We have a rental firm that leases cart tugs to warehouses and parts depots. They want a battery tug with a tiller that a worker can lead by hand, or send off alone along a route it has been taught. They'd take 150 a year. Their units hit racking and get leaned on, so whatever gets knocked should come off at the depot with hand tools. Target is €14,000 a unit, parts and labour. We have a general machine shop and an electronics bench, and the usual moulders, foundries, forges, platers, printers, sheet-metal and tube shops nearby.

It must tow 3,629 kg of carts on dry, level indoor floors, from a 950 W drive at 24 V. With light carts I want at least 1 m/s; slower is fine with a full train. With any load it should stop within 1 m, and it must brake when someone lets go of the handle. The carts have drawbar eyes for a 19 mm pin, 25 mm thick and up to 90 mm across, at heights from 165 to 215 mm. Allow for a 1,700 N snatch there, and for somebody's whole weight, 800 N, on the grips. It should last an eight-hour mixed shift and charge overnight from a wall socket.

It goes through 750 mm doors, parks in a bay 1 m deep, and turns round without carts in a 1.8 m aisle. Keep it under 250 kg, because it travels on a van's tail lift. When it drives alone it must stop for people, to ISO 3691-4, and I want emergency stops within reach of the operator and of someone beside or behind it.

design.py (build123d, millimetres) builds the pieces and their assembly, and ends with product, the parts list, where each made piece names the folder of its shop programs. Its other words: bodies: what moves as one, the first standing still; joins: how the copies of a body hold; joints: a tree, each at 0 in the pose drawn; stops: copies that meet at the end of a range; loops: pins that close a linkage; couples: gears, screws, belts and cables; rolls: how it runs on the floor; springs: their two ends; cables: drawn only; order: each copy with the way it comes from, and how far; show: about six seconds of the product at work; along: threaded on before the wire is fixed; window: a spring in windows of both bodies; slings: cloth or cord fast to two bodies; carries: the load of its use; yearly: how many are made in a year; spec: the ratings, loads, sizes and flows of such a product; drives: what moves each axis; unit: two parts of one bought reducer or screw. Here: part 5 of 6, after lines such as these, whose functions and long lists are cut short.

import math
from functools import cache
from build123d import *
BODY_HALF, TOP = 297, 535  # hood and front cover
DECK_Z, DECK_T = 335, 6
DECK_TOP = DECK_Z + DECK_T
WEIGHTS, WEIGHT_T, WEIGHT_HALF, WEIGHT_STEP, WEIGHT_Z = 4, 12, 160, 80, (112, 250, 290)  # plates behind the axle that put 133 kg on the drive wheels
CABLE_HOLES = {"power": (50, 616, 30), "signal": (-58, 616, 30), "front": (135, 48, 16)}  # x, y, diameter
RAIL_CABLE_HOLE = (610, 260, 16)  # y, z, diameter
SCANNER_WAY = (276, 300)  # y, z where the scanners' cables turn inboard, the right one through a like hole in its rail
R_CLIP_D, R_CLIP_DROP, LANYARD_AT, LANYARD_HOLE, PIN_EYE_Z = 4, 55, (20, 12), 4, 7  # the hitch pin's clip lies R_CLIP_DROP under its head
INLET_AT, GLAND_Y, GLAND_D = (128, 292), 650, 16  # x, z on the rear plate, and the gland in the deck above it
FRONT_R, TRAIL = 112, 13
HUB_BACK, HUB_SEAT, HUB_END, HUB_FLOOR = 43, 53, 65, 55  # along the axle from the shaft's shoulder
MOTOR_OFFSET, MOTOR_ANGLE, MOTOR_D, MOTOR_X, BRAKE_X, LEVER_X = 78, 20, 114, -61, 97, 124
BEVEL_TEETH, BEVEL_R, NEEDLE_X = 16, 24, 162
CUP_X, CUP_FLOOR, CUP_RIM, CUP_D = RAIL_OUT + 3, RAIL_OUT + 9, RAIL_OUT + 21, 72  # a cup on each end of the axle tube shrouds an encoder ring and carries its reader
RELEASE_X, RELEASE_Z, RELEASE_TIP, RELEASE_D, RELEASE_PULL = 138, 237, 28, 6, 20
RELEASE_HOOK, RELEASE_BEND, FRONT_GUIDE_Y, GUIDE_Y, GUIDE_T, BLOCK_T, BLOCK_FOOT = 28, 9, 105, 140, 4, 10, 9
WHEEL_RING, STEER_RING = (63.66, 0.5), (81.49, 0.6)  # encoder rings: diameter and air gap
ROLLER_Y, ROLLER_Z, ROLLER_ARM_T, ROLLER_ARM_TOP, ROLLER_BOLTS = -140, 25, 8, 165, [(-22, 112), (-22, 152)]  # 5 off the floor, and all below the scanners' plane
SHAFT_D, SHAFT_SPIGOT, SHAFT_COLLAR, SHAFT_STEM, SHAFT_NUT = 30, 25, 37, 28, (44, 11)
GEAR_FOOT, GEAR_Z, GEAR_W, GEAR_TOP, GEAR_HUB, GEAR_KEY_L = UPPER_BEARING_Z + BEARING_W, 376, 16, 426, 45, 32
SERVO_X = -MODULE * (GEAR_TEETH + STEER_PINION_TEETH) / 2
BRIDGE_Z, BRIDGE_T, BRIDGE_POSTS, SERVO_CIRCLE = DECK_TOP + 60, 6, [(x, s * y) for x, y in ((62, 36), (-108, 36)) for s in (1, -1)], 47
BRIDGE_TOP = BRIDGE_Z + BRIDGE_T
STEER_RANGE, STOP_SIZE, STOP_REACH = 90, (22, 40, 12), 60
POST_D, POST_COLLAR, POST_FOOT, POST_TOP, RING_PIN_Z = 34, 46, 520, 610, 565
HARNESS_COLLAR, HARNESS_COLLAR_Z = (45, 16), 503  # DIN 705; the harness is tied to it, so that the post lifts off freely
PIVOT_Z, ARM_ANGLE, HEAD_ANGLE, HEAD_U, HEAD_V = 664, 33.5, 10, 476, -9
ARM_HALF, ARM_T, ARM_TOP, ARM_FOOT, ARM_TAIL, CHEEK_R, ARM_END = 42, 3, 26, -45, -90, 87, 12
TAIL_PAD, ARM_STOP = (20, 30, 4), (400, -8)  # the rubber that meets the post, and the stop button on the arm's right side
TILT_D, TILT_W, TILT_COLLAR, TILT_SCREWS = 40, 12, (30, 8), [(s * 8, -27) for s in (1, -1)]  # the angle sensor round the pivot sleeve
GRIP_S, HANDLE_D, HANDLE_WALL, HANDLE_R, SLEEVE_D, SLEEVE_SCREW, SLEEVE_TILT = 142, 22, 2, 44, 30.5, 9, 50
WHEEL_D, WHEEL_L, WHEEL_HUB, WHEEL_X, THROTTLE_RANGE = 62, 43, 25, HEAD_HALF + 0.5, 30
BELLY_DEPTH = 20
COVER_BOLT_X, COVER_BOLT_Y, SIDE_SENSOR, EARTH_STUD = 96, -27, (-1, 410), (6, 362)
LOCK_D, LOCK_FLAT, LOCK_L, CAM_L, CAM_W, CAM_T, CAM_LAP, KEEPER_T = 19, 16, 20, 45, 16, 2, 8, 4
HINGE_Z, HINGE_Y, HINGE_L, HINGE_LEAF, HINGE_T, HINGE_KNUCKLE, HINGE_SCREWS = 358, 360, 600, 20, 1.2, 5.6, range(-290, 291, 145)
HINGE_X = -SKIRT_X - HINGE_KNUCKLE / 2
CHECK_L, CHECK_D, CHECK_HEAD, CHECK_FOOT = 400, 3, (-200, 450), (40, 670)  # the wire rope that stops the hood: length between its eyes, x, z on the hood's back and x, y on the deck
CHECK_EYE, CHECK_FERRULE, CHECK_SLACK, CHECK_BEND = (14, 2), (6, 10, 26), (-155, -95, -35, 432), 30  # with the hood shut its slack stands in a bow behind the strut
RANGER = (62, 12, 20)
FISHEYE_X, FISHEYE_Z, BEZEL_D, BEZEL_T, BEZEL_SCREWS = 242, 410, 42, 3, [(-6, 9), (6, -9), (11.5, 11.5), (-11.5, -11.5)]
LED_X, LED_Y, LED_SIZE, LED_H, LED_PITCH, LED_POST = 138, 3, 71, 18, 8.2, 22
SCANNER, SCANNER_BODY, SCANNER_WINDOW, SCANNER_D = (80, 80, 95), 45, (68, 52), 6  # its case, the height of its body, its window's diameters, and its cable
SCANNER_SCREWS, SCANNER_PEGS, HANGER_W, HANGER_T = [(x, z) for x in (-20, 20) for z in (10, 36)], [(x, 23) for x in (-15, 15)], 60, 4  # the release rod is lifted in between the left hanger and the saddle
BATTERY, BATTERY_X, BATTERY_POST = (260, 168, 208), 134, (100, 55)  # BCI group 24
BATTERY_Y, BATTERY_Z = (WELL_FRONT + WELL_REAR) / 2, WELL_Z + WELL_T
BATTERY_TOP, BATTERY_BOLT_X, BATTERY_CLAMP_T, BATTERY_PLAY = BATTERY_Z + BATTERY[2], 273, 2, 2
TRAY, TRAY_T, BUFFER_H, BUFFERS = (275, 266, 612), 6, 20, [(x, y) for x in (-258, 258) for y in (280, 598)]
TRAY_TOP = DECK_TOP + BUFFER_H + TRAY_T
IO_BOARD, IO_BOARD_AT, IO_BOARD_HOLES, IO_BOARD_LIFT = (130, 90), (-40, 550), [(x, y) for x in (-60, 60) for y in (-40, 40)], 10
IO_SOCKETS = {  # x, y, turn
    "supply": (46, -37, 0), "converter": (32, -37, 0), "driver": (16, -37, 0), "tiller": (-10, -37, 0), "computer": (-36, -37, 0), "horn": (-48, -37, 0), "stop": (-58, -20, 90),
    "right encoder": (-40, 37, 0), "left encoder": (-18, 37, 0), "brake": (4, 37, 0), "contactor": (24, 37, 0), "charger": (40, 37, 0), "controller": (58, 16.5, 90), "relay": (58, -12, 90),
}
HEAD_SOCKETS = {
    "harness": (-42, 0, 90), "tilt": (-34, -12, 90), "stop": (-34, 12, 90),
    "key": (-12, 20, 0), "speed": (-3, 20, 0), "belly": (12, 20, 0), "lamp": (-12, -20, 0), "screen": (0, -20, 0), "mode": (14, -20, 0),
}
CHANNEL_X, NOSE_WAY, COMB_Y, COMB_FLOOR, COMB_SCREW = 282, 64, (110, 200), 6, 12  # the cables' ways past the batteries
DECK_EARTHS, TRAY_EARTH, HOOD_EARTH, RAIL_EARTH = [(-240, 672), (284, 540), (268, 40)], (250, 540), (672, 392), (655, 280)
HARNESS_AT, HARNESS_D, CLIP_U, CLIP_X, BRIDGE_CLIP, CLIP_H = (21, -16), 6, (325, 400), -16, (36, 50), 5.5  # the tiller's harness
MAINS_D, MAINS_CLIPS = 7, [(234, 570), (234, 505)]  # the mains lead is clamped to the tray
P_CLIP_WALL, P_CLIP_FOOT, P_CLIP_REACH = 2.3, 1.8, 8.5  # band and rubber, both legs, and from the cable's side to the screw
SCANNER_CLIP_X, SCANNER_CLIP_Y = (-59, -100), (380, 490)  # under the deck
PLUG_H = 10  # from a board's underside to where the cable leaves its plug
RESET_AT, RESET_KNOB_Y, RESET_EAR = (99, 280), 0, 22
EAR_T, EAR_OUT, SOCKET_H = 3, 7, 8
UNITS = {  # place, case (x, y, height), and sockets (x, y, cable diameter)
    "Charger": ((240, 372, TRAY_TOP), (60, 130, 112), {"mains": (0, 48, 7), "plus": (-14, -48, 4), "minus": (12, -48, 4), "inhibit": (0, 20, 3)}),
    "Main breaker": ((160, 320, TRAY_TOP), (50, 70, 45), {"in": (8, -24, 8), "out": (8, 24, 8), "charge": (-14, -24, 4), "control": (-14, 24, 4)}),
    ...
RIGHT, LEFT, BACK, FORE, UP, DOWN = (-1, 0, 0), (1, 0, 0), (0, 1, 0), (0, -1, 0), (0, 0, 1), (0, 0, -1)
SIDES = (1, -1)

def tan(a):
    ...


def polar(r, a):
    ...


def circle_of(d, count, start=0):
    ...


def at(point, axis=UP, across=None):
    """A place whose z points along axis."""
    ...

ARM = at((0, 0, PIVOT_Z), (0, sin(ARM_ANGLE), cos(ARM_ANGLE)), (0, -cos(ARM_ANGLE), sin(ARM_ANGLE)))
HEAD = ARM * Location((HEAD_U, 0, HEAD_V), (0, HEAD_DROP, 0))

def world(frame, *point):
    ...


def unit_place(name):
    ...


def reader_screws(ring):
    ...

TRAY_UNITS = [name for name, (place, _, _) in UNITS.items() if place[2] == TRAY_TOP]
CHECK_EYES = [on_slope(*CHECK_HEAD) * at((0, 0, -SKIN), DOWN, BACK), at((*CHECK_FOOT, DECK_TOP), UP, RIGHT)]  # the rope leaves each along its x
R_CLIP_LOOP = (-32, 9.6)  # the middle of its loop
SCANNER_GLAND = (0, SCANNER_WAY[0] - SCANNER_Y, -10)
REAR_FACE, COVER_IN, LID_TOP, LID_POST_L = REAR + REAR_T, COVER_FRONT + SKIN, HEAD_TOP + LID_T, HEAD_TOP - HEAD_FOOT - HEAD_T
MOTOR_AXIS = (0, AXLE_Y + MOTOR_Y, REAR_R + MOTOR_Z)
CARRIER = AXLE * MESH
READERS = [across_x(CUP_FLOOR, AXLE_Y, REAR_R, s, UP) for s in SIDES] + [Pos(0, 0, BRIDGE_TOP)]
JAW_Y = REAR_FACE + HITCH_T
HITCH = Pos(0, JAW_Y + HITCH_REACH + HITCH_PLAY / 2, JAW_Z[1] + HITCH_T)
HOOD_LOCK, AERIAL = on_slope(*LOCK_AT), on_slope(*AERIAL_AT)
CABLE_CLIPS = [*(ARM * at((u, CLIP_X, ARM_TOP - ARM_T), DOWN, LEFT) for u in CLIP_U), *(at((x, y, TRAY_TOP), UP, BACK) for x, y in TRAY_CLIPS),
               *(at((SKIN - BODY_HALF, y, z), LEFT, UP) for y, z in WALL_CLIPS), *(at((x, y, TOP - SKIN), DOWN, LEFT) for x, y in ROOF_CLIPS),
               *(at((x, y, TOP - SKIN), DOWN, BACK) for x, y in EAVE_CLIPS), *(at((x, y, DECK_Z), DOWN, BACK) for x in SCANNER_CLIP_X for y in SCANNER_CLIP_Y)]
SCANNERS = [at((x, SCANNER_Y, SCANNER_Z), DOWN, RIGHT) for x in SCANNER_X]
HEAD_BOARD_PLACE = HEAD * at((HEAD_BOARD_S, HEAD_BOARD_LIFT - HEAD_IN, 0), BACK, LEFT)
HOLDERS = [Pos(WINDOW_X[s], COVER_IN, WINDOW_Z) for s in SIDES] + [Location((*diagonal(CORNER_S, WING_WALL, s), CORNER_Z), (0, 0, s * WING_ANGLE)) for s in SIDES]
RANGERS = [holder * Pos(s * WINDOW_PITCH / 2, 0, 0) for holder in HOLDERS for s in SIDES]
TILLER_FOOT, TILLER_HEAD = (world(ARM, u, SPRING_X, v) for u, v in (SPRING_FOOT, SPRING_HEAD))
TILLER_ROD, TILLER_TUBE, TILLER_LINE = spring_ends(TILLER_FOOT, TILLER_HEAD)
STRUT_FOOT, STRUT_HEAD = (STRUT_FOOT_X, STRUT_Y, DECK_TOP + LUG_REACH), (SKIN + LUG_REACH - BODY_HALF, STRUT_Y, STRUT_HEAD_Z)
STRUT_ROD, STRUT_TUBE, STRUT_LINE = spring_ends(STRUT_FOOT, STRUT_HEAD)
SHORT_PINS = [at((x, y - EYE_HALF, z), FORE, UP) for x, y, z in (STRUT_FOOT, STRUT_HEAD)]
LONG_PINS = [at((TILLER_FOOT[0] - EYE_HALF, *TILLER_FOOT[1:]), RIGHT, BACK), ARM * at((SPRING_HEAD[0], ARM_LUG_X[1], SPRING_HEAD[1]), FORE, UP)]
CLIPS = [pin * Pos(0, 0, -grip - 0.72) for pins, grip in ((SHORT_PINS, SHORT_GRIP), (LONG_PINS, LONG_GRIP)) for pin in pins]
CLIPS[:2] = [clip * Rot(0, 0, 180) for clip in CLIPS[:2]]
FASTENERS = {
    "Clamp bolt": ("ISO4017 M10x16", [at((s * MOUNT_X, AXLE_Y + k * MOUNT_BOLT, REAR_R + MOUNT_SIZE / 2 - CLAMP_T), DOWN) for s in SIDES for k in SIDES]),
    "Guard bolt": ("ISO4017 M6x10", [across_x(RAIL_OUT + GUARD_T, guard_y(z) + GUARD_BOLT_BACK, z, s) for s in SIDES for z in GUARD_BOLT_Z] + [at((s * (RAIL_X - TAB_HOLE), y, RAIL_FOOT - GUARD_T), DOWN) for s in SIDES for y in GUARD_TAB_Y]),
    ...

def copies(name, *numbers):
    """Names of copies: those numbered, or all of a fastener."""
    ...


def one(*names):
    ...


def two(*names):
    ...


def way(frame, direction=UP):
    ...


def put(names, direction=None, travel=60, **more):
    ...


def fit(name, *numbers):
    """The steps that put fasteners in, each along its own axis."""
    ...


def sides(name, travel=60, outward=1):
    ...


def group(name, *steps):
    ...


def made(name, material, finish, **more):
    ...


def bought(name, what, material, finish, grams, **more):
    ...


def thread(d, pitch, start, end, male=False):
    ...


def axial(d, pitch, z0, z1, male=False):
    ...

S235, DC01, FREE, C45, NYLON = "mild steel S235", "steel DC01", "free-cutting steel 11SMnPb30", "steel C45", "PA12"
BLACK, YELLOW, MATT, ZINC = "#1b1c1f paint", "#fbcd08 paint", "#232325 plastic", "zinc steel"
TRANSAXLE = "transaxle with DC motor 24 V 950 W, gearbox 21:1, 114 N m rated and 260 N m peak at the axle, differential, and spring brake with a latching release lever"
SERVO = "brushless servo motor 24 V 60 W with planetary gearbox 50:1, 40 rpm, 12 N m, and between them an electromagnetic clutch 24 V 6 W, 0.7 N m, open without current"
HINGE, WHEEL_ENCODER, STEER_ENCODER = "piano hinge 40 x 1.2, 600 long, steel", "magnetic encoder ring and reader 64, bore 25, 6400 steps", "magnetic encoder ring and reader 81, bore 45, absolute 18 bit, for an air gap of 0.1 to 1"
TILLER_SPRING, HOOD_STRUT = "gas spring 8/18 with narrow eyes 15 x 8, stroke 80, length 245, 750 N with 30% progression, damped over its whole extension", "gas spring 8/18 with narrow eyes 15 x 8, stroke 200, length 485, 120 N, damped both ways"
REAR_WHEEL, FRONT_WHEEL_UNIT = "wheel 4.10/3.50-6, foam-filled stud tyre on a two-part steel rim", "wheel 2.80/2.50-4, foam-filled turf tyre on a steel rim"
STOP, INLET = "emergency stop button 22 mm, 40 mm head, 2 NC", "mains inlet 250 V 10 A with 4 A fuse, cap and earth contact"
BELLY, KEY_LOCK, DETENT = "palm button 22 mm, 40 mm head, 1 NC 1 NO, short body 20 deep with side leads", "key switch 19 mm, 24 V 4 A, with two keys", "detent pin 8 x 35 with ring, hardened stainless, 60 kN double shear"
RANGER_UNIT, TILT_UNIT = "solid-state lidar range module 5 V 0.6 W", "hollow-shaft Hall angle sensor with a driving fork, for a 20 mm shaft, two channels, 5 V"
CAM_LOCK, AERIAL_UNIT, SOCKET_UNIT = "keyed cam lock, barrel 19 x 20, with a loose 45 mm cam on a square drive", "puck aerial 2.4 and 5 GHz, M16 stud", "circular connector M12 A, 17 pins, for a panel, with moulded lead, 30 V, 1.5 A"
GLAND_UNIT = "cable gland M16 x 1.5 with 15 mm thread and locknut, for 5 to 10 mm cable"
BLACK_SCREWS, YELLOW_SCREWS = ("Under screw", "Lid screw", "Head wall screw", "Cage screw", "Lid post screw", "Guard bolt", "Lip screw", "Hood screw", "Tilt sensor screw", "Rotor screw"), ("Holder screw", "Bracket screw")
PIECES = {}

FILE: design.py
for entry in (
    *(made(name, S235, BLACK) for name in ("Deck", "Left skirt", "Right skirt", "Battery well", "Box wall", "Box floor", "Rail", "Rear plate", "Saddle", "Tab", "Rod guide", "Steering stop", "Lug", "Keeper", "Scanner hanger", "Drive guard", "Traction weight", "Hitch plate", "Hitch jaw",
                                           "Fork", "Roller arm", "Post base", "Post cheek", "Socket shelf", "Arm", "Cheek segment", "Tail cap", "Arm tie", "Handle sleeve", "Left handle", "Right handle", "Handle collar")),
    *(made(name, S235, ZINC) for name in ("Axle clamp", "Battery clamp", "Motor bridge", "Strut bracket", "Rod block")),
    *(made(name, DC01, ZINC) for name in ("Gear guard", "Mains box")),
    *(made(name, DC01, BLACK) for name in ("Head", "Head lid")),
    made("Under cover", DC01, "#55524e paint"),
    *(made(name, DC01, YELLOW) for name in ("Hood", "Front cover", "Cover hoop")),
    *(made(name, "structural steel S355", BLACK) for name in ("Steering shaft", "Post")),
    made("Release rod", S235, "blackened steel"),
    *(made(name, FREE, ZINC) for name in ("Axle bush", "Axle spacer", "Inner spacer", "Outer spacer", "Roller", "Roller sleeve")),
    *(made(name, C45, ZINC) for name in ("Hub", "Hitch pin")),
    *(made(name, C45, "blackened steel") for name in ("Steering gear", "Steering pinion")),
    made("Pivot sleeve", "stainless steel 303", "stainless steel"),
    made("Bearing housing", "aluminium 6061-T6", "black anodised aluminium"),
    made("Hinge bar", "aluminium 6061-T6", BLACK),
    made("Tray", "aluminium 5052-H32", "aluminium"),
    *(made(name, NYLON, MATT) for name in ("Fascia centre", "Bezel", "Left holder", "Right holder", "Corner holder", "Camera holder", "LED case", "Magnet yoke", "Spring yoke", "Spring cage", "Cage lid", "Cable comb")),
    *(made(name, "resin", MATT) for name in ("Left wing", "Right wing")),
    *(made(name, NYLON, "#d5141e paint") for name in ("Thumbwheel", "Right thumbwheel")),
    made("Centring spring", "spring steel", "steel"),
    *(made(name, "FR4", "green") for name in ("IO board", "Head board")),
    bought("Transaxle case", TRANSAXLE, "aluminium", "aluminium", 2400, threads=[thread(3, 0.5, (s * CUP_FLOOR, y, z), (s * CUP_X, y, z)) for s in SIDES for z, y in reader_screws(WHEEL_RING)]),
    *(bought(name, TRANSAXLE, material, finish, grams) for name, material, finish, grams in (
        ("Transaxle cover", "aluminium", "aluminium", 350), ("Traction motor", "steel", "black paint", 5600), ("Traction armature", "steel and copper", "copper", 4300),
        ("Traction brake", "steel", ZINC, 1100), ("Brake lever", "steel", ZINC, 40), ("Ring gear", "steel", "steel", 3100), ("Side gear", "steel", "steel", 100), ("Spider gear", "steel", "steel", 120),
        ("Needle bearing", "steel", "steel", 35), ("Pinion bearing", "steel", "steel", 4), ("Shaft seal", "rubber NBR", "black rubber", 4), ("Axle mount", "rubber NR", "black rubber", 50))),
    *(bought(name, TRANSAXLE, "steel", "steel", grams, threads=[axial(8, 1.25, HUB_FLOOR - 0.5, HUB_FLOOR - 22.5)]) for name, grams in (("Long half shaft", 1200), ("Short half shaft", 470))),
    bought("Steering motor", SERVO, "steel and aluminium", "black paint", 1680, threads=[thread(5, 0.8, (x, y, 0), (x, y, 12)) for x, y in circle_of(SERVO_CIRCLE, 4, 45)]),
    bought("Steering motor shaft", SERVO, "steel", "steel", 65),
    bought("Wheel encoder ring", WHEEL_ENCODER, "steel", "blackened steel", 254, threads=[thread(4, 0.7, (*polar(19.5, a), 14), (*polar(12.5, a), 14)) for a in (0, 90)]),
    bought("Wheel encoder reader", WHEEL_ENCODER, "zinc", "zinc", 32),
    bought("Steering encoder ring", STEER_ENCODER, "steel", "blackened steel", 370, threads=[thread(4, 0.7, (*polar(GEAR_HUB / 2 + 8, a), 14), (*polar(GEAR_HUB / 2, a), 14)) for a in (0, 90)]),
    bought("Steering encoder reader", STEER_ENCODER, "zinc", "zinc", 32),
    bought("Rear rim", REAR_WHEEL, "steel", "#a9adb2 paint", 1300), bought("Rear tyre", REAR_WHEEL, "rubber NR", "#242426 rubber", 3900),
    bought("Front rim", FRONT_WHEEL_UNIT, "steel", "#c9ccce paint", 750), bought("Front tyre", FRONT_WHEEL_UNIT, "rubber NR", "#242426 rubber", 1700),
    *(bought(f"Steering bearing {part}", "deep groove ball bearing 6206-2RS, 30 x 62 x 16", "bearing steel", "steel", grams) for part, grams in (("outer", 135), ("inner", 65))),
    *({name: {"bought": what}} for name, what in (("Wheel bearing outer", "BEARING 6203-2RS"), ("Wheel bearing inner", "BEARING 6203-2RS"),
                                                  ("Lid stud", "STUD M4x8"), ("Axle washer", "ISO7089 M10"), ("Weight washer", "ISO7089 M10"), ("Pivot washer", "ISO7089 M12"), ("Cover washer", "ISO7089 M6"),
                                                  ("Pin clip", "DIN6799 6"), ("Magnet", "MAGNET 5x30"), ("Link rod", "ROD M3x100"), ("Link insert", "INSERT M3x6"))),
    {"Sensor hub stud": {"bought": "STUD M4x12", "finish": YELLOW}},
    bought("Throttle link", "round spacer 5 x 3.2, 20 long, nickel-plated brass", "brass", "nickel", 2), bought("Middle link", "round spacer 5 x 3.2, 35 long, nickel-plated brass", "brass", "nickel", 3.4),
    bought("Thrust washer", "support ring DIN 988 S 20 x 28 x 2, hardened and ground", "spring steel", "steel", 4.7), bought("Pivot shim", "shim ring 20 x 28 x 0.5, steel, DIN 988", "steel", "steel", 1.2),
    bought("Hub key", "parallel key DIN 6885 A 6 x 6 x 32", "steel", "steel", 9), bought("Gear key", "parallel key DIN 6885 A 8 x 7 x 32", "steel", "steel", 13),
    bought("Hub washer", "large washer ISO 7093 M8", "steel", ZINC, 6),
    bought("Circlip", "bore circlip DIN 472 62 x 2, groove 65 x 2.15", "spring steel", "blackened spring steel", 12, flexible=True),
    bought("Shaft nut", "self-locking slotted nut M30 x 1.5, 44 x 11", "steel", ZINC, 55, threads=[axial(SHAFT_D, 1.5, 0, SHAFT_NUT[1])]),
    bought("Hitch clip", "R-clip 4 mm, for 16 to 20 mm pin, DIN 11024, zinc-plated", "spring steel", ZINC, 18, flexible=True),
    bought("Tilt sensor", TILT_UNIT, "PBT", "black plastic", 20, threads=[thread(4, 0.7, (x, y, 0), (x, y, 9)) for x, y in TILT_SCREWS]),
    bought("Tilt rotor", TILT_UNIT, "aluminium", "black anodised aluminium", 16),
    bought("Tail pad", "self-adhesive rubber buffer 30 x 20 x 4", "rubber NR", "black rubber", 3), bought("Edge trim", "rubber edge trim 6 x 10 for 1.5 mm sheet, cut to length", "rubber EPDM", "black rubber", 38),
    bought("Hood lock barrel", CAM_LOCK, "zinc", "chrome", 21, threads=[axial(LOCK_D, 1, 0, -LOCK_L, True)]), bought("Hood lock plug", CAM_LOCK, "zinc", "chrome", 16),
    bought("Hood lock cam", CAM_LOCK, "steel", ZINC, 14), bought("Hood lock nut", CAM_LOCK, "steel", ZINC, 3, threads=[axial(LOCK_D, 1, 0, 3)]),
    bought("Aerial", AERIAL_UNIT, "ASA", "black plastic", 45, threads=[axial(16, 1.5, 0, -14, True)]), bought("Aerial nut", AERIAL_UNIT, "brass", "nickel", 7, threads=[axial(16, 1.5, 0, 4)]),
    bought("Harness socket", SOCKET_UNIT, "brass", "nickel", 21, threads=[axial(16, 1.5, 0, -13, True), axial(12, 1, 4, 14, True)]), bought("Harness socket nut", SOCKET_UNIT, "brass", "nickel", 3, threads=[axial(16, 1.5, 0, 3)]),
    bought("Harness plug", "straight cable plug M12 A, 17 female contacts, 30 V, 1.5 A", "PUR and brass", "black plastic", 16, threads=[axial(12, 1, 6, 14)]),
    bought("Harness collar", "shaft collar DIN 705 A 28 x 45 x 16, M8", "steel", "blackened steel", 118, threads=[thread(8, 1.25, *((d / 2, 0, HARNESS_COLLAR[1] / 2) for d in (HARNESS_COLLAR[0], SHAFT_STEM)))]),
    *(bought(name, f"rubber-lined steel cable clamp DIN 3016 for {d} mm, 12 wide, hole 5.3", "steel", ZINC, 5) for name, d in (("Harness clip", HARNESS_D), ("Mains clip", MAINS_D))),
    bought("Mains gland", GLAND_UNIT, "PA6", "black plastic", 8, threads=[axial(GLAND_D, 1.5, 0, -15, True)]), bought("Mains gland nut", GLAND_UNIT, "PA6", "black plastic", 1.5, threads=[axial(GLAND_D, 1.5, 0, 5)]),
    bought("Bridge post", "hexagon standoff M6 x 60, male and female, steel", "steel", ZINC, 38, threads=[axial(6, 1, 0, -8, True), axial(6, 1, 60, 45)]),
    bought("Battery pillar", "hexagon standoff M6 x 120, male and female, steel", "steel", ZINC, 79, threads=[axial(6, 1, 0, -8, True), axial(6, 1, 120, 105)]),
    bought("Board post", "hexagon standoff M3 x 10, male and female", "brass", "brass", 2, threads=[axial(3, 0.5, 0, -6, True), axial(3, 0.5, 10, 2.5)]),
    bought("Head board post", "hexagon standoff M3 x 8", "brass", "brass", 1.3, threads=[axial(3, 0.5, 0, 8)]),
    bought("Lid post", "hexagon standoff M4 x 75", "brass", "brass", 24, threads=[axial(4, 0.7, 0, 10), axial(4, 0.7, LID_POST_L, LID_POST_L - 10)]),
    bought("Pivot bush", "flanged composite bush 20 x 23 x 11.5, flange 30", "steel with bronze and PTFE lining", "tin-plated steel", 12),
    bought("Short pin", "headed pin 8 x 15 with clip groove", "steel", ZINC, 8), bought("Long pin", "headed pin 8 x 19 with clip groove", "steel", ZINC, 10),
    bought("Tiller spring tube", TILLER_SPRING, "steel", "black paint", 105), bought("Tiller spring rod", TILLER_SPRING, "steel", "chrome", 60),
    bought("Hood strut tube", HOOD_STRUT, "steel", "black paint", 185), bought("Hood strut rod", HOOD_STRUT, "steel", "chrome", 110),
    bought("Check cable", f"check cable: galvanised steel wire rope 7 x 19, nylon coated to {CHECK_D} mm, with swaged eyes for M6, {CHECK_L} between them, breaking load 4 kN", "steel wire rope", ZINC, 28),
    bought("Hinge fixed leaf", HINGE, "steel", "black paint", 175), bought("Hinge moving leaf", HINGE, "steel", "black paint", 140),
    bought("Ring pin", DETENT, "stainless steel 420", "blackened steel", 23), bought("Pull ring", DETENT, "stainless steel 304", "stainless steel", 1.5),
    bought("Ball knob", "ball knob 30 mm, M6, black", "phenolic plastic", "polished black plastic", 23, threads=[axial(6, 1, 0, 12)]),
    bought("Grip", "waffle handle grip 22 x 95 with flange, open both ends", "rubber", "#1e1e1e rubber", 45),
    bought("Belly button", BELLY, "PA6", "#14569c plastic", 25, threads=[axial(22, 1, 0, -10, True)]), bought("Belly button nut", BELLY, "brass", "nickel", 4, threads=[axial(22, 1, 0, 2.5)]),
    bought("Key switch", KEY_LOCK, "zinc", "chrome", 40, threads=[axial(19, 1, 0, -14, True)]), bought("Key switch nut", KEY_LOCK, "brass", "nickel", 3, threads=[axial(19, 1, 0, 2.5)]),
    bought("Key", KEY_LOCK, "brass", "nickel", 7), bought("Key ring", "split ring 25", "spring steel", "nickel", 0.7),
    bought("Mode switch", "snap-in rocker switch 21 x 15, 24 V 6 A", "PA6", "black plastic", 5), bought("Speed switch", "snap-in rocker switch 31 x 25, 24 V 16 A", "PA6", "black plastic", 12),
    bought("Touchscreen", "panel touchscreen 2.4 inch, 5 V 0.5 W", "glass and PC", "#2c3036 plastic", 35), bought("Lamp", "snap-in pilot lamp 8 mm, 5 V LED", "PC", "#8a9a2a plastic", 2),
    bought("Fisheye camera", "fisheye camera 5 V 1 W, 32 x 32", "aluminium", "black plastic", 35, threads=[thread(2.5, 0.45, (x, y, 0), (x, y, -7)) for x, y in BEZEL_SCREWS]),
    bought("Front ranger", RANGER_UNIT, "PC", "#3d8db0 plastic", 18), bought("Corner ranger", RANGER_UNIT, "PC", "#1d3238 plastic", 18),
    bought("Depth camera", "stereo depth camera with inertial unit, 5 V 2.5 W", "aluminium", "black plastic", 95),
    bought("Side sensor", "snap-in ultrasonic sensor 12 mm, 5 V", "PBT", "black plastic", 6),
    bought("LED matrix", "display, 8 x 8 LED matrix with diffusers, 5 V 4 W", "PC", "#dcd8d6 plastic", 40, threads=[thread(3, 0.5, (s * LED_POST, 0, 0), (s * LED_POST, 0, 9)) for s in SIDES]),
    bought("Battery", "sealed lead-acid battery 12 V 80 Ah, BCI group 24", "lead in ABS", "#3a3d42 plastic", 24000),
    bought("Battery pad", "self-adhesive foam tape 30 x 6, 100 long", "foam rubber EPDM", "black rubber", 3),
    bought("Tray buffer", "rubber buffer mount 20 x 20 M6, stud 18 mm and tapped hole", "rubber NR", "black rubber", 20, threads=[axial(6, 1, 0, -18, True), axial(6, 1, BUFFER_H, BUFFER_H - 8)]),
    bought("Charger", "sealed battery charger 100 to 240 V, 24 V 10 A, with drive inhibit", "aluminium", "#1f6fb8 paint", 1500),
    bought("Fuse block", "fuse block with three separate blade fuses, 15 A, 15 A and 10 A, 32 V", "PBT", "black plastic", 90),
    bought("Main breaker", "circuit breaker 80 A 48 V DC", "PBT", "black plastic", 220), bought("Contactor", "main contactor 150 A with mirror contact, coil 24 V 8 W", "PBT and steel", "grey plastic", 480),
    bought("Precharge resistor", "aluminium-housed resistor 15 ohm 50 W", "aluminium", "aluminium", 50),
    bought("Traction controller", "DC motor controller 24 V, 150 A peak, regenerative, reports its motor current on CAN", "aluminium", "black paint", 1100), bought("Minus bus", "distribution block 175 A", "PA6 and brass", "white plastic", 160),
    bought("Safety scanner", "safety laser scanner, type 3, PL d, 270 degrees, protective field 5 m, 60 ms, two OSSD outputs, switched field sets, 80 x 80 x 95, 24 V 6 W", "aluminium and PC", "black plastic", 500,
           threads=[thread(5, 0.8, (x, SCANNER[1] / 2, z), (x, SCANNER[1] / 2 - 10, z)) for x, z in SCANNER_SCREWS]),
    bought("Safety relay", "programmable two-channel safety relay, PL e, with feedback loop, inputs for two OSSD pairs, two encoders and two analogue channels, and field set outputs, 24 V 6 W", "PA6", "yellow plastic", 350),
    bought("Steering driver", "brushless servo driver 24 V 10 A, CAN, with safe torque off and a clutch output", "aluminium", "black paint", 260),
    bought("Converter", "DC converter 24 V to 12 V 100 W", "aluminium", "aluminium", 280), bought("Computer", "passively cooled navigation computer 12 V 40 W", "aluminium", "dark grey paint", 1900),
    bought("Radio", "wireless network bridge 5 V 2 W", "ABS", "white plastic", 120), bought("Horn", "electronic horn 24 V 3 W", "ABS", "black plastic", 70),
    bought("Sensor hub", "sensor hub with 15 ports, 12 V to 5 V 25 W", "aluminium", "dark grey paint", 200),
    bought("Reset breaker", "push-pull circuit breaker 10 A 24 V with rod and knob", "PBT", "black plastic", 60),
    bought("Stop button", STOP, "PA6", "red plastic", 56, threads=[axial(22, 1.5, 0, -20, True)]), bought("Stop button nut", STOP, "PA6", "grey plastic", 4, threads=[axial(22, 1.5, 0, 5)]),
    bought("Charge inlet", INLET, "PA6", "black plastic", 70, threads=[axial(40, 1.5, 0, -20, True)]), bought("Charge inlet nut", INLET, "PA6", "black plastic", 6, threads=[axial(40, 1.5, 0, 5)]),
    bought("Large grommet", "rubber grommet 30 x 26 for 6 mm plate", "rubber EPDM", "black rubber", 3), bought("Small grommet", "rubber grommet 16 x 12 for 6 mm plate", "rubber EPDM", "black rubber", 1.5),
    bought("Rail grommet", "rubber grommet 16 x 12 for 10 mm plate", "rubber EPDM", "black rubber", 2), bought("Post grommet", "rubber edge grommet 65 x 62 for 1.5 mm sheet", "rubber EPDM", "black rubber", 2),
    bought("Cable clip", "self-adhesive cable clip 19 x 19 for 6 mm cable", "PA6", "black plastic", 1.5), bought("Harness tie", "cable tie 4.8 x 200, nylon, 220 N", "PA6", "black plastic", 1.3, flexible=True),
    *({name: {"bought": standard, "finish": "blackened steel" if name in BLACK_SCREWS else YELLOW if name in YELLOW_SCREWS else ZINC}} for name, (standard, _) in FASTENERS.items()),
):
    PIECES.update(entry)


def wheel_body(k, shaft):
    studs = range(4 * k - 3, 4 * k + 1)
    return [f"{shaft}-1", *(f"{name}-{k}" for name in ("Side gear", "Wheel encoder ring", "Hub key", "Hub", "Hub washer", "Hub screw", "Rear rim", "Rear tyre")), *copies("Ring screw", 2 * k - 1, 2 * k),
            *copies("Wheel stud", *studs), *copies("Wheel nut", *studs)]

BODIES = {
    "frame": ["Deck-1"],
    "carrier": one("Ring gear"),
    "armature": one("Traction armature"),
    "left wheel": wheel_body(1, "Long half shaft"),
    "right wheel": wheel_body(2, "Short half shaft"),
    "first spider": ["Spider gear-1"],
    "second spider": ["Spider gear-2"],
    "release rod": one("Release rod", "Ball knob", "Rod block", "Block screw"),
    "brake lever": one("Brake lever"),
    "column": [*one("Fork", "Steering shaft", "Inner spacer", "Gear key", "Steering gear", "Steering stop", "Harness collar", "Collar screw", "Harness tie", "Shaft nut", "Steering encoder ring", "Axle spacer", "Axle bolt", "Axle nut", "Post", "Post base", "Ring pin", "Pull ring", "Long pin", "Tilt sensor",
                    "Socket shelf", "Harness socket", "Harness socket nut", "Harness plug"),
               *two("Steering bearing inner", "Wheel bearing inner", "Axle bush", "Axle washer", "Roller arm", "Post cheek", "Pivot bush"), *one("Roller sleeve", "Roller bolt", "Roller nut"), *copies("Roller arm bolt"), *copies("Axle washer", 3, 4), *copies("Ring screw", 5, 6), *copies("Tilt sensor screw"), "Pin clip-3"],
    "pinion": one("Steering motor shaft", "Steering pinion", "Pinion screw"),
    "front wheel": [*one("Front rim", "Front tyre"), *two("Wheel bearing outer")],
    "roller": one("Roller"),
    "tiller": [*one("Arm", "Cheek segment", "Tail cap", "Under cover", "Pivot sleeve", "Pivot bolt", "Pivot nut", "Head", "Head lid", "Left handle", "Right handle", "Spring cage", "Cage lid", "Centring spring", "Lid stud", "Lid post", "Head board", "Belly button", "Belly button nut",
                    "Key switch", "Key switch nut", "Key ring", "Mode switch", "Speed switch", "Touchscreen", "Lamp", "Tail pad", "Tilt rotor", "Rotor screw"), "Stop button-3", "Stop button nut-3",
               *two("Thrust washer", "Pivot shim", "Pivot washer", "Handle sleeve", "Handle collar", "Grip", "Key", "Cable clip"), *copies("Arm tie", 1, 2, 3), *copies("Head board post", 1, 2, 3, 4), *copies("Lug", 2, 3), "Long pin-2", "Pin clip-4",
               *(c for name in ("Tail bolt", "Tail nut", "Head bolt", "Head nut", "Under screw", "Handle screw", "Head board screw", "Head wall screw", "Cage screw", "Cage lid screw", "Lid post screw", "Lid nut", "Lid screw") for c in copies(name))],
    "throttle": [*one("Thumbwheel", "Right thumbwheel", "Magnet yoke", "Magnet", "Spring yoke"), *copies("Throttle link", 1, 2, 3, 4), *two("Middle link", "Link rod", "Link insert", "Link nut")],
    "tiller spring rod": one("Tiller spring rod"),
    "tiller spring tube": one("Tiller spring tube"),
    "hood": [*one("Hood", "Hinge bar", "Hinge moving leaf", "Strut bracket", "Edge trim", "Hood lock barrel", "Hood lock nut", "Aerial", "Aerial nut"), *two("Stop button", "Stop button nut"), "Stop button-4", "Stop button nut-4", *copies("Cable clip", *range(5, 11)),
             "Short pin-2", "Pin clip-2", "Earth screw-2", "Earth nut-2", *copies("Bracket screw"), *copies("Hood screw"), *copies("Hood nut"), *one("Check screw", "Check nut")],
    "hood lock": one("Hood lock plug", "Hood lock cam"),
    "hood strut rod": one("Hood strut rod"),
    "hood strut tube": one("Hood strut tube"),
}


def joined(how, host, *guests):
    return [[guest, host, how] for guest in guests]


JOINS = [  # welds are MIG fillets, stitched on the long seams and kept to the side where nothing bears; the cheek segment's is a butt weld
    *joined("weld", "Deck-1", *one("Left skirt", "Right skirt", "Battery well", "Box wall", "Rear plate", "Lug", "Keeper"), *two("Rail", "Scanner hanger"), *copies("Tab", 1, 2, 3, 4)),
    *joined("weld", "Battery well-1", *one("Left skirt", "Right skirt", "Box wall"), *two("Rail"), *copies("Rod guide", 1, 2, 3)),
    *joined("weld", "Rear plate-1", *two("Rail")),
    *joined("weld", "Box floor-1", "Box wall-1", *copies("Steering stop", 2, 3)),
    *joined("weld", "Rail-1", "Saddle-1", "Tab-5", "Tab-6"), *joined("weld", "Rail-2", "Saddle-2", "Tab-7", "Tab-8"),
    *joined("weld", "Hitch plate-1", *two("Hitch jaw")), ["Hitch pin-1", "Hitch jaw-2", "rests"], ["Hitch clip-1", "Hitch pin-1", "snap"],
    *joined("rests", "Battery well-1", *two("Battery")),  # the clamp's pads press them down, and the deck's opening rings them
    *joined("weld", "Fork-1", *one("Steering shaft", "Steering stop")), *joined("weld", "Post base-1", "Post-1", *two("Post cheek")), *joined("weld", "Socket shelf-1", *two("Post cheek")),
    ["Cover hoop-1", "Front cover-1", "weld"], ["Handle collar-1", "Left handle-1", "weld"], ["Handle collar-2", "Right handle-1", "weld"],
    *joined("weld", "Arm-1", "Cheek segment-1", *copies("Lug", 2, 3), *copies("Arm tie", 1, 2, 3)), *joined("weld", "Head-1", *two("Handle sleeve")),
    *joined("press", "Bearing housing-1", *two("Steering bearing outer")),  # a push fit in H7, held by shoulder and circlip
    *joined("press", "Steering shaft-1", *two("Steering bearing inner")), *joined("press", "Front rim-1", *two("Wheel bearing outer")),
    *([f"Pivot bush-{k}", f"Post cheek-{k}", "press"] for k in (1, 2)),
    *joined("press", "Head-1", *copies("Head nut"), *copies("Lid nut")), ["Lid stud-1", "Head lid-1", "press"], *joined("press", "Front cover-1", *copies("Fascia nut"), *two("Sensor hub stud")), *joined("snap", "Front cover-1", *two("Side sensor")),
    ["Grip-1", "Left handle-1", "press"], ["Grip-2", "Right handle-1", "press"],
    *joined("press", "Thumbwheel-1", *two("Link insert")), ["Magnet-1", "Magnet yoke-1", "glue"],
    *joined("glue", "Arm-1", *two("Cable clip"), "Tail pad-1"), ["Harness tie-1", "Harness collar-1", "tie"], *joined("glue", "Battery clamp-1", *two("Battery pad")),
    *joined("glue", "Tray-1", *copies("Cable clip", 3, 4)), *joined("glue", "Deck-1", *copies("Cable clip", *range(11, 15))), *joined("glue", "Hood-1", *copies("Cable clip", *range(5, 11)), "Edge trim-1"),
    *joined("snap", "Head lid-1", *one("Mode switch", "Speed switch", "Lamp")), ["Touchscreen-1", "Head lid-1", "glue"],
    ["Ring pin-1", "Post-1", "snap"], *joined("linked", "Key ring-1", *two("Key")),
    *([f"LED case-{k}", f"LED matrix-{k}", "glue"] for k in (1, 2)),
]


def hinge(name, on, moves, point, axis, limits=None, **more):
    return {"name": name, "type": "hinge", "on": on, "moves": moves, "at": list(point), "axis": list(axis), **({"range": limits} if limits else {}), **more}


def slide(name, on, moves, point, axis, limits, **more):
    return {**hinge(name, on, moves, point, axis, limits, **more), "type": "slide"}


# The tiller rises until the pad in its tail meets the post; the hood opens until its check cable is taut, short of top centre and with stroke left in its strut.
PAD_V = ARM_TOP - ARM_T - TAIL_PAD[2]
TILLER_LIFT = round(math.degrees(math.atan2(PAD_V, -ARM_TAIL) + math.acos(POST_D / 2 / math.hypot(ARM_TAIL, PAD_V))) - ARM_ANGLE, 1)
HOOD_ARM, HOOD_BASE = (Vector(p[0] - HINGE_X, p[2] - HINGE_Z) for p in (world(eye, 0, 0, CHECK_FERRULE[0] / 2) for eye in CHECK_EYES))
HOOD_LIFT = round(math.degrees(math.acos((HOOD_ARM.length ** 2 + HOOD_BASE.length ** 2 - CHECK_L ** 2) / (2 * HOOD_ARM.length * HOOD_BASE.length))) - HOOD_ARM.get_angle(HOOD_BASE) - 0.05, 1)
DIFFERENTIAL = world(CARRIER, 0, 0, 0)

JOINTS = [
    hinge("drive axle", "frame", "carrier", DIFFERENTIAL, LEFT),
    hinge("traction motor", "frame", "armature", MOTOR_AXIS, LEFT),
    hinge("differential", "carrier", "left wheel", DIFFERENTIAL, LEFT),
    hinge("right half shaft", "carrier", "right wheel", DIFFERENTIAL, LEFT),
    hinge("first spider", "carrier", "first spider", world(CARRIER, BEVEL_R, 0, 0), way(CARRIER, LEFT)),
    hinge("second spider", "carrier", "second spider", world(CARRIER, -BEVEL_R, 0, 0), way(CARRIER, RIGHT)),
    slide("brake release", "frame", "release rod", (RELEASE_X, GUIDE_Y, RELEASE_Z), FORE, [0, RELEASE_PULL], holds_by=["Traction brake-1", "Brake lever-1"]),
    hinge("brake lever", "frame", "brake lever", (LEVER_X + 1.5, *MOTOR_AXIS[1:]), LEFT, [-1, 21]),
    hinge("steering", "frame", "column", (0, 0, DECK_Z), UP, [-STEER_RANGE, STEER_RANGE]),
    hinge("steering motor", "frame", "pinion", (SERVO_X, 0, BRIDGE_TOP), UP),
    hinge("front wheel", "column", "front wheel", (0, TRAIL, FRONT_R), LEFT),
    hinge("roller", "column", "roller", (0, ROLLER_Y, ROLLER_Z), LEFT),
    # let go anywhere in its drive zone, the tiller is raised upright by the damped gas spring; only on its lower stop do weight and spring balance; at both ends its sensor sets the brake
    hinge("tiller", "column", "tiller", (0, 0, PIVOT_Z), RIGHT, [0, TILLER_LIFT], holds_by="hand"),
    hinge("throttle", "tiller", "throttle", world(HEAD, GRIP_S, 0, 0), LEFT, [-THROTTLE_RANGE, THROTTLE_RANGE]),
    hinge("tiller spring foot", "column", "tiller spring rod", TILLER_FOOT, RIGHT, [-2, 68]),
    slide("tiller spring stroke", "tiller spring rod", "tiller spring tube", TILLER_HEAD, TILLER_LINE, [-1, 45]),
    hinge("hood", "frame", "hood", (HINGE_X, HINGE_Y, HINGE_Z), FORE, [0, HOOD_LIFT], holds_by="hand", after={"tiller": TILLER_LIFT, "hood lock": 90}),  # a hand only on the way: shut it lies on its rubber, open the strut holds it up against its check cable
    hinge("hood lock", "hood", "hood lock", world(HOOD_LOCK, 0, 0, 0), way(HOOD_LOCK), [0, 90], holds_by=["Hood lock barrel-1", "Hood lock plug-1"]),
    hinge("hood strut foot", "frame", "hood strut rod", STRUT_FOOT, FORE, [-5, 15]),
    slide("hood strut stroke", "hood strut rod", "hood strut tube", STRUT_HEAD, STRUT_LINE, [-1, 123]),
]

ARM_UP, ARM_DOWN, HEAD_UP, HEAD_OUT, HEAD_BACK = way(ARM), way(ARM, DOWN), way(HEAD), way(HEAD, LEFT), way(HEAD, RIGHT)
TRANSAXLE_PARTS = [*one("Transaxle case", "Transaxle cover", "Traction motor", "Traction armature", "Traction brake", "Brake lever", "Ring gear", "Pinion bearing", "Long half shaft", "Short half shaft"),
                   *two("Side gear", "Spider gear", "Shaft seal", "Axle mount"), *copies("Needle bearing", 1, 2, 3, 4)]


def bearing(name, k):
    return [f"{name} outer-{k}", f"{name} inner-{k}"]


def pinned(pin, place, clip):
    return [put(pin, way(place), 20), put(f"Pin clip-{clip}", way(CLIPS[clip - 1], RIGHT), 14)]


ORDER = [
    # the chassis is welded and coated
    put("Deck-1"), put("Battery well-1", DOWN), put("Box wall-1", DOWN), put("Box floor-1", DOWN), put(two("Rail"), DOWN), put("Rear plate-1", BACK), put("Left skirt-1", LEFT), put("Right skirt-1", RIGHT),
    *sides("Saddle", 30, -1), put(copies("Tab", 5, 6, 7, 8), DOWN), put([*copies("Tab", 1, 2, 3, 4), "Lug-1", "Keeper-1"], UP), put([*copies("Rod guide", 1, 2, 3), *copies("Steering stop", 2, 3), *two("Scanner hanger")], DOWN),
    put([*two("Large grommet"), "Small grommet-1"], UP, 12), *sides("Rail grommet", 16), put("Rail grommet-3", RIGHT, 16), *fit("Earth bolt", 1, 2, 3),
    # rear plate fittings, brake release, safety scanners and transaxle
    put("Charge inlet-1", BACK), put("Charge inlet nut-1", path=[[0, -50, 0], [-60, 0, 0], [0, 0, -270]]), put("Mains gland-1", UP, 20), put("Mains gland nut-1", path=[[0, 0, -20], [-60, 0, 0], [0, 0, -260]]),
    put("Earth bolt-4", path=[[-50, 0, 0], [0, 0, -230]]), put("Mains box-1", path=[[0, 0, -4], [-45, 0, 0], [0, 0, -270]]), put(copies("Mains box screw"), DOWN, 275),
    *(put(f"Traction weight-{k + 1}", DOWN, 240) for k in range(WEIGHTS)), put(copies("Weight washer", 1, 2, 3, 4), FORE, 8), *fit("Weight bolt"),
    put("Reset breaker-1", FORE, 30), *fit("Reset screw"),
    put("Rod block-1", DOWN, 30), put("Release rod-1", path=[[0, 170, 0], [-12, 0, 0], [0, 0, -200]]), *fit("Block screw"), put("Ball knob-1", FORE, 15),
    put(two("Safety scanner"), path=[[0, -5, 0], [0, 0, -150]]), *fit("Scanner screw, thread lock"), put(copies("Cable clip", *range(11, 15)), DOWN, 15),
    put(TRANSAXLE_PARTS, DOWN, 220), put(two("Axle clamp"), DOWN, 130), *fit("Clamp bolt"),
    *sides("Wheel encoder ring", 90), *fit("Ring screw", 1, 2, 3, 4), *sides("Wheel encoder reader", 20), *fit("Reader screw", 1, 2, 3, 4),
    put("Drive guard-1", DOWN, 170), *fit("Guard bolt"),
    # rear wheels
    put("Hub key-1", FORE, 10), put("Hub key-2", BACK, 10),
    *(step for k, out, name in ((1, LEFT, "left hub"), (2, RIGHT, "right hub")) for step in (group(name, put(f"Hub-{k}"), *fit("Wheel stud", *range(4 * k - 3, 4 * k + 1))), put(f"@{name}", out, 80))),
    *sides("Hub washer", 15), *fit("Hub screw"), put(one("Rear rim", "Rear tyre"), LEFT, 110), put(["Rear rim-2", "Rear tyre-2"], RIGHT, 110), *fit("Wheel nut"),
    # steering
    group("cartridge", put("Bearing housing-1"), put(bearing("Steering bearing", 2), DOWN, 85), put(one("Outer spacer", "Inner spacer"), DOWN, 70), put(bearing("Steering bearing", 1), DOWN, 30), put("Circlip-1", DOWN, 12)),
    put("@cartridge", UP), *fit("Housing screw"),
    group("fork", put("Fork-1"), put("Steering shaft-1", UP, 15), put("Steering stop-1", UP, 15)), put("@fork", DOWN, 335), put("Gear key-1", LEFT, 10),
    put("Steering gear-1", UP, 255), put(copies("Bridge post", 1, 2, 3, 4), UP, 12), put("Gear guard-1", UP, 70), *fit("Gear guard screw"),
    group("servo", put("Motor bridge-1"), put(one("Steering motor", "Steering motor shaft"), UP, 45), *fit("Servo screw"), put("Steering pinion-1", DOWN, 35), *fit("Pinion screw")),
    put("@servo", UP, 245), *fit("Bridge screw"), put("Steering encoder ring-1", UP, 210), *fit("Ring screw", 5, 6), put("Steering encoder reader-1", UP, 20), *fit("Reader screw", 5, 6), put("Shaft nut-1", UP, 190),
    group("front wheel", put(one("Front rim", "Front tyre")), put(bearing("Wheel bearing", 2), RIGHT, 20), put("Axle spacer-1", LEFT), put(bearing("Wheel bearing", 1), LEFT, 20), *sides("Axle bush", 20)),
    put("@front wheel", DOWN, 140), *sides("Axle washer", 8), *fit("Axle bolt"), *fit("Axle nut"),
    *sides("Roller arm", 20), *fit("Roller arm bolt"), group("roller", put("Roller-1"), put("Roller sleeve-1", LEFT, 120)), put("@roller", FORE, 50),
    put("Axle washer-3", LEFT, 8), put("Axle washer-4", RIGHT, 8), *fit("Roller bolt"), *fit("Roller nut"),
    # hitch and electrics
    group("hitch", put("Hitch plate-1"), put(two("Hitch jaw"), BACK, 20)), put("@hitch", BACK, 20), *fit("Hitch bolt"), put("Hitch pin-1", UP, 80), put("Hitch clip-1", RIGHT, 50),
    put(copies("Tray buffer", 1, 2, 3, 4), UP, 25), put(copies("Cable comb", 1, 2, 3, 4), UP, 15), *fit("Comb screw"),
    group("tray", put("Tray-1"), put([*one(*(name for name in TRAY_UNITS if name in PIECES)), "Contactor-2"], UP, 20), *fit("Unit screw"), *fit("Tray earth screw"), put(copies("Board post", 1, 2, 3, 4), UP, 10), put("IO board-1", UP, 10), *fit("Board screw"), put(copies("Cable clip", 3, 4), UP, 10)),
    put("@tray", UP), *fit("Tray screw"), put(two("Mains clip"), UP, 15), *fit("Clip screw", 2, 3),
    # while all is open, the harness is clipped to the bridge, wound round the shaft and tied to the collar; its plug stands up beside the shaft, and the front cover passes over both
    put("Harness clip-1", UP, 15), *fit("Clip screw", 1), put("Harness collar-1", UP, 105), *fit("Collar screw"), put("Harness tie-1", UP, 15),
    put(two("Battery pillar"), UP, 12), put(two("Battery"), UP, 220), group("battery clamp", put("Battery clamp-1"), put(two("Battery pad"), DOWN, 10)), put("@battery clamp", UP, 30), *fit("Battery bolt"),
    # front cover with its fascia, sensors and hub, wired on the bench
    *(group(f"holder {k}", put(holder), put(copies(ranger, 2 * n - 1, 2 * n), way(HOLDERS[k], FORE), 18))
      for k, (holder, ranger, n) in enumerate((("Left holder-1", "Front ranger", 1), ("Right holder-1", "Front ranger", 2), ("Corner holder-1", "Corner ranger", 1), ("Corner holder-2", "Corner ranger", 2)))),
    group("camera", put("Camera holder-1"), put("Depth camera-1", FORE, 25)),
    *(group(f"matrix {k}", put(f"LED case-{k}"), put(f"LED matrix-{k}", DOWN, 25)) for k in (1, 2)),
    group("front cover", put("Front cover-1"), put("Cover hoop-1", DOWN, 30), *fit("Fascia nut"), put(two("Sensor hub stud"), UP, 15), put("Post grommet-1", UP, 8), put("@matrix 1", UP, 20), put("@matrix 2", UP, 20), *fit("Matrix screw"),
          put("@holder 0", BACK, 20), put("@holder 1", BACK, 20), put("@holder 2", DOWN, 20), put("@holder 3", DOWN, 20), *fit("Holder screw"),
          put(two("Fisheye camera"), BACK, 20), put(two("Bezel"), FORE, 10), *fit("Bezel screw"), *sides("Side sensor", 25), *fit("Earth screw", 1), *fit("Earth nut", 1),
          put(one("Left wing", "Right wing"), FORE, 130), put("Fascia centre-1", FORE, 30), *fit("Fascia screw"), *fit("Wing screw"), put("@camera", BACK, 20), *fit("Camera screw"),
          put("Sensor hub-1", DOWN, 20), *fit("Sensor hub nut")),
    put("@front cover", UP, 275), put(two("Cover washer"), FORE, 10), put("Cover washer-3", LEFT, 10), put("Cover washer-4", RIGHT, 10), *fit("Cover bolt"), *fit("Hoop screw"),
    # tiller
    group("post", put("Post-1"), put("Post base-1", UP, 20), *sides("Post cheek", 20), put("Socket shelf-1", FORE, 30), *sides("Pivot bush", 15), put("Harness socket-1", DOWN, 20), put("Harness socket nut-1", UP, 12),
          put(one("Tilt sensor", "Tilt rotor"), path=[[6, 0, 0], [0, 0, 90]]), *fit("Tilt sensor screw"), put("Pivot sleeve-1", LEFT, 85), *sides("Thrust washer", 8), *sides("Pivot shim", 8),
          put(one("Tiller spring rod", "Tiller spring tube"), path=[[-6, 0, 0], [80 * v for v in TILLER_LINE]]), *pinned("Long pin-1", LONG_PINS[0], 3)),
    group("arm", put("Arm-1"), put("Cheek segment-1", ARM_DOWN, 10), put("Lug-2", ARM_DOWN, 75), put("Lug-3", ARM_DOWN, 75), put(copies("Arm tie", 2, 3), ARM_DOWN, 15), put("Arm tie-1", ARM_DOWN, 15), put("Tail cap-1", ARM_UP, 50),
          put(two("Cable clip"), ARM_DOWN, 15)),
    group("head board", put("Head board-1"), put(copies("Head board post", 1, 2, 3, 4), RIGHT, 10), *fit("Head board screw")),
    group("yokes", put("Magnet yoke-1"), put("Magnet-1", HEAD_UP, 40), put(two("Middle link"), LEFT, 10), put("Spring yoke-1", LEFT, 10)),
    group("cage", put("Spring cage-1"), put("Centring spring-1", HEAD_UP, 30), put("Cage lid-1", HEAD_UP, 10), *fit("Cage lid screw")),
    group("thumbwheel", put("Thumbwheel-1"), put(two("Link insert"), RIGHT, 12), put(two("Link rod"), RIGHT, 12), put(two("Throttle link"), RIGHT, 100)),
    group("left handle", put("Left handle-1"), put("Handle collar-1", RIGHT, 55), put("Grip-1", along="Left handle-1")),
    group("right handle", put("Right handle-1"), put("Handle collar-2", LEFT, 55), put("Grip-2", along="Right handle-1")),
    group("lid", put("Head lid-1"), put("Lid stud-1", HEAD_UP, 10), put("Lid post-1", way(HEAD, DOWN), 10), put(one("Mode switch", "Speed switch", "Touchscreen", "Lamp"), HEAD_UP, 30)),
    group("head", put("Head-1"), put(two("Handle sleeve"), HEAD_UP, 70), *fit("Head nut"), *fit("Lid nut"), put("Belly button-1", HEAD_OUT, 20), put("Belly button nut-1", path=[[(BELLY_DEPTH - 1.5) * v for v in HEAD_BACK], [80 * v for v in HEAD_UP]]),
          *(put(name, path=[[25 * v for v in HEAD_BACK], [80 * v for v in HEAD_UP]]) for name in ("@yokes", "@cage")), *fit("Cage screw"),
          put("@thumbwheel", LEFT, 100), put(copies("Throttle link", 3, 4), RIGHT, 35), put("Right thumbwheel-1", RIGHT, 20), put(two("Link nut"), RIGHT, 40),
          put("@head board", HEAD_UP, 80), *fit("Head wall screw"), put("Key switch-1", LEFT, 35), put("Key switch nut-1", RIGHT, 30)),
    group("tiller", put("@arm"), put("@post", way(ARM, RIGHT), 320), *sides("Pivot washer", 8), *fit("Pivot bolt"), *fit("Pivot nut"), *fit("Rotor screw"), put("Tail pad-1", ARM_DOWN, 15),
          *fit("Tail bolt"), *fit("Tail nut"), *pinned("Long pin-2", LONG_PINS[1], 4),
          put("Stop button-3", RIGHT, 60), put("Stop button nut-3", path=[[55, 0, 0], [60 * v for v in ARM_DOWN]]),
          put("@head", HEAD_OUT, 40), *fit("Head bolt"), put("@left handle", LEFT, 85), put("@right handle", RIGHT, 85), *fit("Handle screw"), put("@lid", HEAD_UP, 80), *fit("Lid screw"), *fit("Lid post screw"),
          put("Under cover-1", ARM_DOWN, 15), *fit("Under screw")),
    put("@tiller", UP, 100), put(one("Ring pin", "Pull ring"), FORE, 55), put("Harness plug-1", path=[[0, 0, -15], [0, -40, -10]]), put("Key-1", LEFT, 25), put("Key ring-1", in_place="opened"), put("Key-2", along="Key ring-1"),
    # the hood gets its fittings, check cable, bracket and strut on the bench; it goes on unlocked, and once its hinge is screwed on it is propped open, where the strut's foot meets its lug at full length;
    # then it is eased down a little, and the check cable is bolted to the deck
    group("hood", put("Hood-1"), put("Hinge bar-1", RIGHT, 20), put(one("Hinge fixed leaf", "Hinge moving leaf"), RIGHT, 20), *fit("Hood screw"), *fit("Hood nut"), *fit("Earth screw", 2), *fit("Earth nut", 2),
          put("Check cable-1", way(CHECK_EYES[0]), 15), *fit("Check screw"), *fit("Check nut"),
          put("Strut bracket-1", LEFT, 20), *fit("Bracket screw"), put(one("Hood strut tube", "Hood strut rod"), FORE, 20), *pinned("Short pin-2", SHORT_PINS[1], 2),
          put("Edge trim-1", DOWN, 15), put(copies("Cable clip", 5, 6), LEFT, 10), put(copies("Cable clip", 7, 8, 9, 10), DOWN, 10), put("Stop button-2", RIGHT, 60), put("Stop button nut-2", LEFT, 55), put("Stop button-4", LEFT, 60), put("Stop button nut-4", RIGHT, 55),
          put(one("Stop button", "Aerial", "Hood lock barrel", "Hood lock plug"), way(HOOD_LOCK), 60), put(one("Stop button nut", "Aerial nut", "Hood lock nut"), way(HOOD_LOCK, DOWN), 55), put("Hood lock cam-1", way(HOOD_LOCK, DOWN), 10)),
    put("@hood", path=[[0, 0, 30], [0, 45, 0], [0, 0, 200]]), *fit("Lip screw"), *pinned("Short pin-1", SHORT_PINS[0], 1), *fit("Check bolt, thread lock"),
]


def cable(d, finish, *route):
    """A cable along straight runs with rounded corners; a body's name in the route holds the points after it."""
    stops, body = [], "frame"
    for item in route:
        if isinstance(item, str):
            body = item
        else:
            stops.append((body, Vector(*item)))
    runs = [b - a for (_, a), (_, b) in zip(stops, stops[1:])]
    turns = [0, *(tan(a.get_angle(b) / 2) for a, b in zip(runs, runs[1:])), 0]
    room = [run.length / max(a + b, 0.01) for run, a, b in zip(runs, turns, turns[1:])]
    through = [(*stops[0], runs[0])]
    for k, (body, corner) in enumerate(stops[1:-1]):
        come, go = runs[k].normalized(), runs[k + 1].normalized()
        r = min(5 * d, 0.98 * room[k], 0.98 * room[k + 1])
        inward = (go - come).normalized() * r * (math.hypot(1, turns[k + 1]) - 1)
        through += [(body, corner - come * r * turns[k + 1], come), (body, corner + inward, come + go), (body, corner + go * r * turns[k + 1], go)]
    through.append((*stops[-1], runs[-1]))
    return {"d": d, "finish": f"{finish} rubber", "through": [[body, [round(v, 2) for v in point], [round(v, 3) for v in heading.normalized()]] for body, point, heading in through]}


def socket(unit, name):
    if unit == "IO board":
        x, y, _ = IO_SOCKETS[name]
        return IO_BOARD_AT[0] + x, IO_BOARD_AT[1] + y, TRAY_TOP + IO_BOARD_LIFT + PLUG_H
    _, (_, _, height), sockets = UNITS[unit]
    return world(unit_place(unit), *sockets[name][:2], height + SOCKET_H)


def rise(point, z):
    """From a plug straight up to the height z."""
    return point, (*point[:2], z)


def arch(d, finish, start, end, z, *bends):
    """From plug to plug at the height z, by way of bends in the plan."""
    return cable(d, finish, *rise(start, z), *((x, y, z) for x, y in bends), *rise(end, z)[::-1])


def down_through(hole, dx, dy, above, below):
    x, y, _ = CABLE_HOLES[hole]
    return (x + dx, y + dy, above), (x + dx, y + dy, below)


def past_batteries(start, x, high, low, y=260, hand=1):
    """From a plug down in front of the tray, and through the combs beside a battery, which thus lifts out freely."""
    return *rise(start, high), (x, y, high), (x, y, low), (hand * CHANNEL_X, y, low), (hand * CHANNEL_X, NOSE_WAY, low)


def post(x):
    return x, BATTERY_Y + BATTERY_POST[1], BATTERY_TOP + 12


def sensor_lead(port, z, plug, out, *bends):
    """From a sensor's plug, along its axis, and from the height z up into a port of the hub; the leads are laced into a loom that comes off with the cover."""
    return cable(3, "black", world(plug, 0, 0, 0), world(plug, 0, 0, out), *bends, *rise(socket("Sensor hub", port), z)[::-1])


def right_lead(port, z, plug, out, *bends):
    """It passes behind the steering motor and the tiller's harness."""
    return sensor_lead(port, z, plug, out, *bends, (-135, 48, z), (42, 48, z))


def through_clips(first, last=None):
    """The ends of a cable's straight run through one clip, or several in a row."""
    return [world(CABLE_CLIPS[k - 1], x, 0, CLIP_H) for k, x in ((first, -30), (last or first, 30))]


def head_plug(name, z):
    """A cable's last run, down onto the head board."""
    return [world(HEAD_BOARD_PLACE, *HEAD_SOCKETS[name][:2], height) for height in (z, PLUG_H)]


def head_leads(name, *route, off_middle=0):
    """Wires from the head board; the belly button's and the screen's are twin cores."""
    x, y, _ = HEAD_SOCKETS[name]
    points = [world(HEAD_BOARD_PLACE, x + off_middle, y, PLUG_H), *(world(HEAD, *p) for p in route)]
    return [cable(1.4, colour, "tiller", *((x + 0.6 * s, y + 0.6 * s, z + 0.6 * s) for x, y, z in points)) for colour, s in (("red", 1), ("black", -1))]


def wheel_lead(k, hand, name, dx, *bends):
    """From an encoder's reader through its rail and the deck to the IO board."""
    y, z, _ = RAIL_CABLE_HOLE
    plug = world(READERS[k], WHEEL_RING[0] / 2 + WHEEL_RING[1] + 29, 0, 5)
    return cable(4.5, "grey", *rise(plug, 236), (hand * 204, y - 22, z), (hand * 204, y, z), (hand * 140, y, z), *bends, *down_through("signal", dx, 5, 410, 285)[::-1], *rise(socket("IO board", name), 410)[::-1])


def scanner_lead(k, name, dx, dy, high):
    """From a safety scanner through two clips under the deck, and up beside the encoders' leads to the safety relay."""
    (y, z), x = SCANNER_WAY, SCANNER_CLIP_X[k]
    return cable(SCANNER_D, "yellow", *rise(world(SCANNERS[k], *SCANNER_GLAND), z), (x, y, z), (x, y + 45, z), *through_clips(11 + 2 * k, 12 + 2 * k), (x, 555, z - 10),
                 *down_through("signal", dx, dy, high, z - 10)[::-1], *rise(socket("Safety relay", name), high)[::-1])


def tapped(board_socket, dx, name, z, *bends):
    """Cores that share a plug on the IO board, or leave its lead there, and go on to the safety relay."""
    x, y, plug = socket("IO board", board_socket)
    return arch(UNITS["Safety relay"][2][name][2], "yellow", (x + dx, y, plug), socket("Safety relay", name), z, *bends)


IO, CONTROLLER, DRIVER, FUSES, RELAY, SECOND = "IO board", "Traction controller", "Steering driver", "Fuse block", "Safety relay", "Second contactor"
MOTOR_POSTS = [(MOTOR_X + x, MOTOR_AXIS[1], MOTOR_AXIS[2] + MOTOR_D / 2 + 10) for x in (118, 140)]
BRAKE_PLUG = at((BRAKE_X, *MOTOR_AXIS[1:]), LEFT, (0, 1, -1)) * at((0, 52, 13), BACK)
RANGER_PLUGS = [ranger * at((0, RANGER[1] + 3, 0), BACK) for ranger in RANGERS]
FISHEYE_PLUGS = [at((s * FISHEYE_X, COVER_IN + 20, FISHEYE_Z), BACK) for s in SIDES]
SIDE_PLUGS = [at((s * (BODY_HALF - 22), *SIDE_SENSOR), (-s, 0, 0)) for s in SIDES]
LED_PLUGS = [at((s * LED_X, LED_Y, TOP + 2), DOWN) for s in SIDES]
RESET_X, FRONT_HOLE, CLIP_Z, CLIP_V = RESET_AT[0] + 18, CABLE_HOLES["front"], BRIDGE_TOP + HARNESS_D / 2 + P_CLIP_WALL, ARM_TOP - ARM_T - CLIP_H
STACK = dict(zip(("uplink", "harness", "encoder", "supply", "control"), (DECK_TOP + COMB_FLOOR + z for z in (3, 9, 14.3, 18.6, 22.7))))  # heights in the left combs
MAINS_Z, INLET_BACK = TRAY_TOP + MAINS_D / 2 + P_CLIP_WALL, REAR_FACE - 42
DECK_STUDS = [(x, y, DECK_TOP + 4) for x, y in DECK_EARTHS]
LANYARD_Y, (_, PIN_Y, PIN_EYE), CLIP_EYE = JAW_Y + LANYARD_AT[1], world(HITCH, 0, 0, PIN_EYE_Z), world(HITCH, R_CLIP_LOOP[0] - 6.6, R_CLIP_LOOP[1], -R_CLIP_DROP)
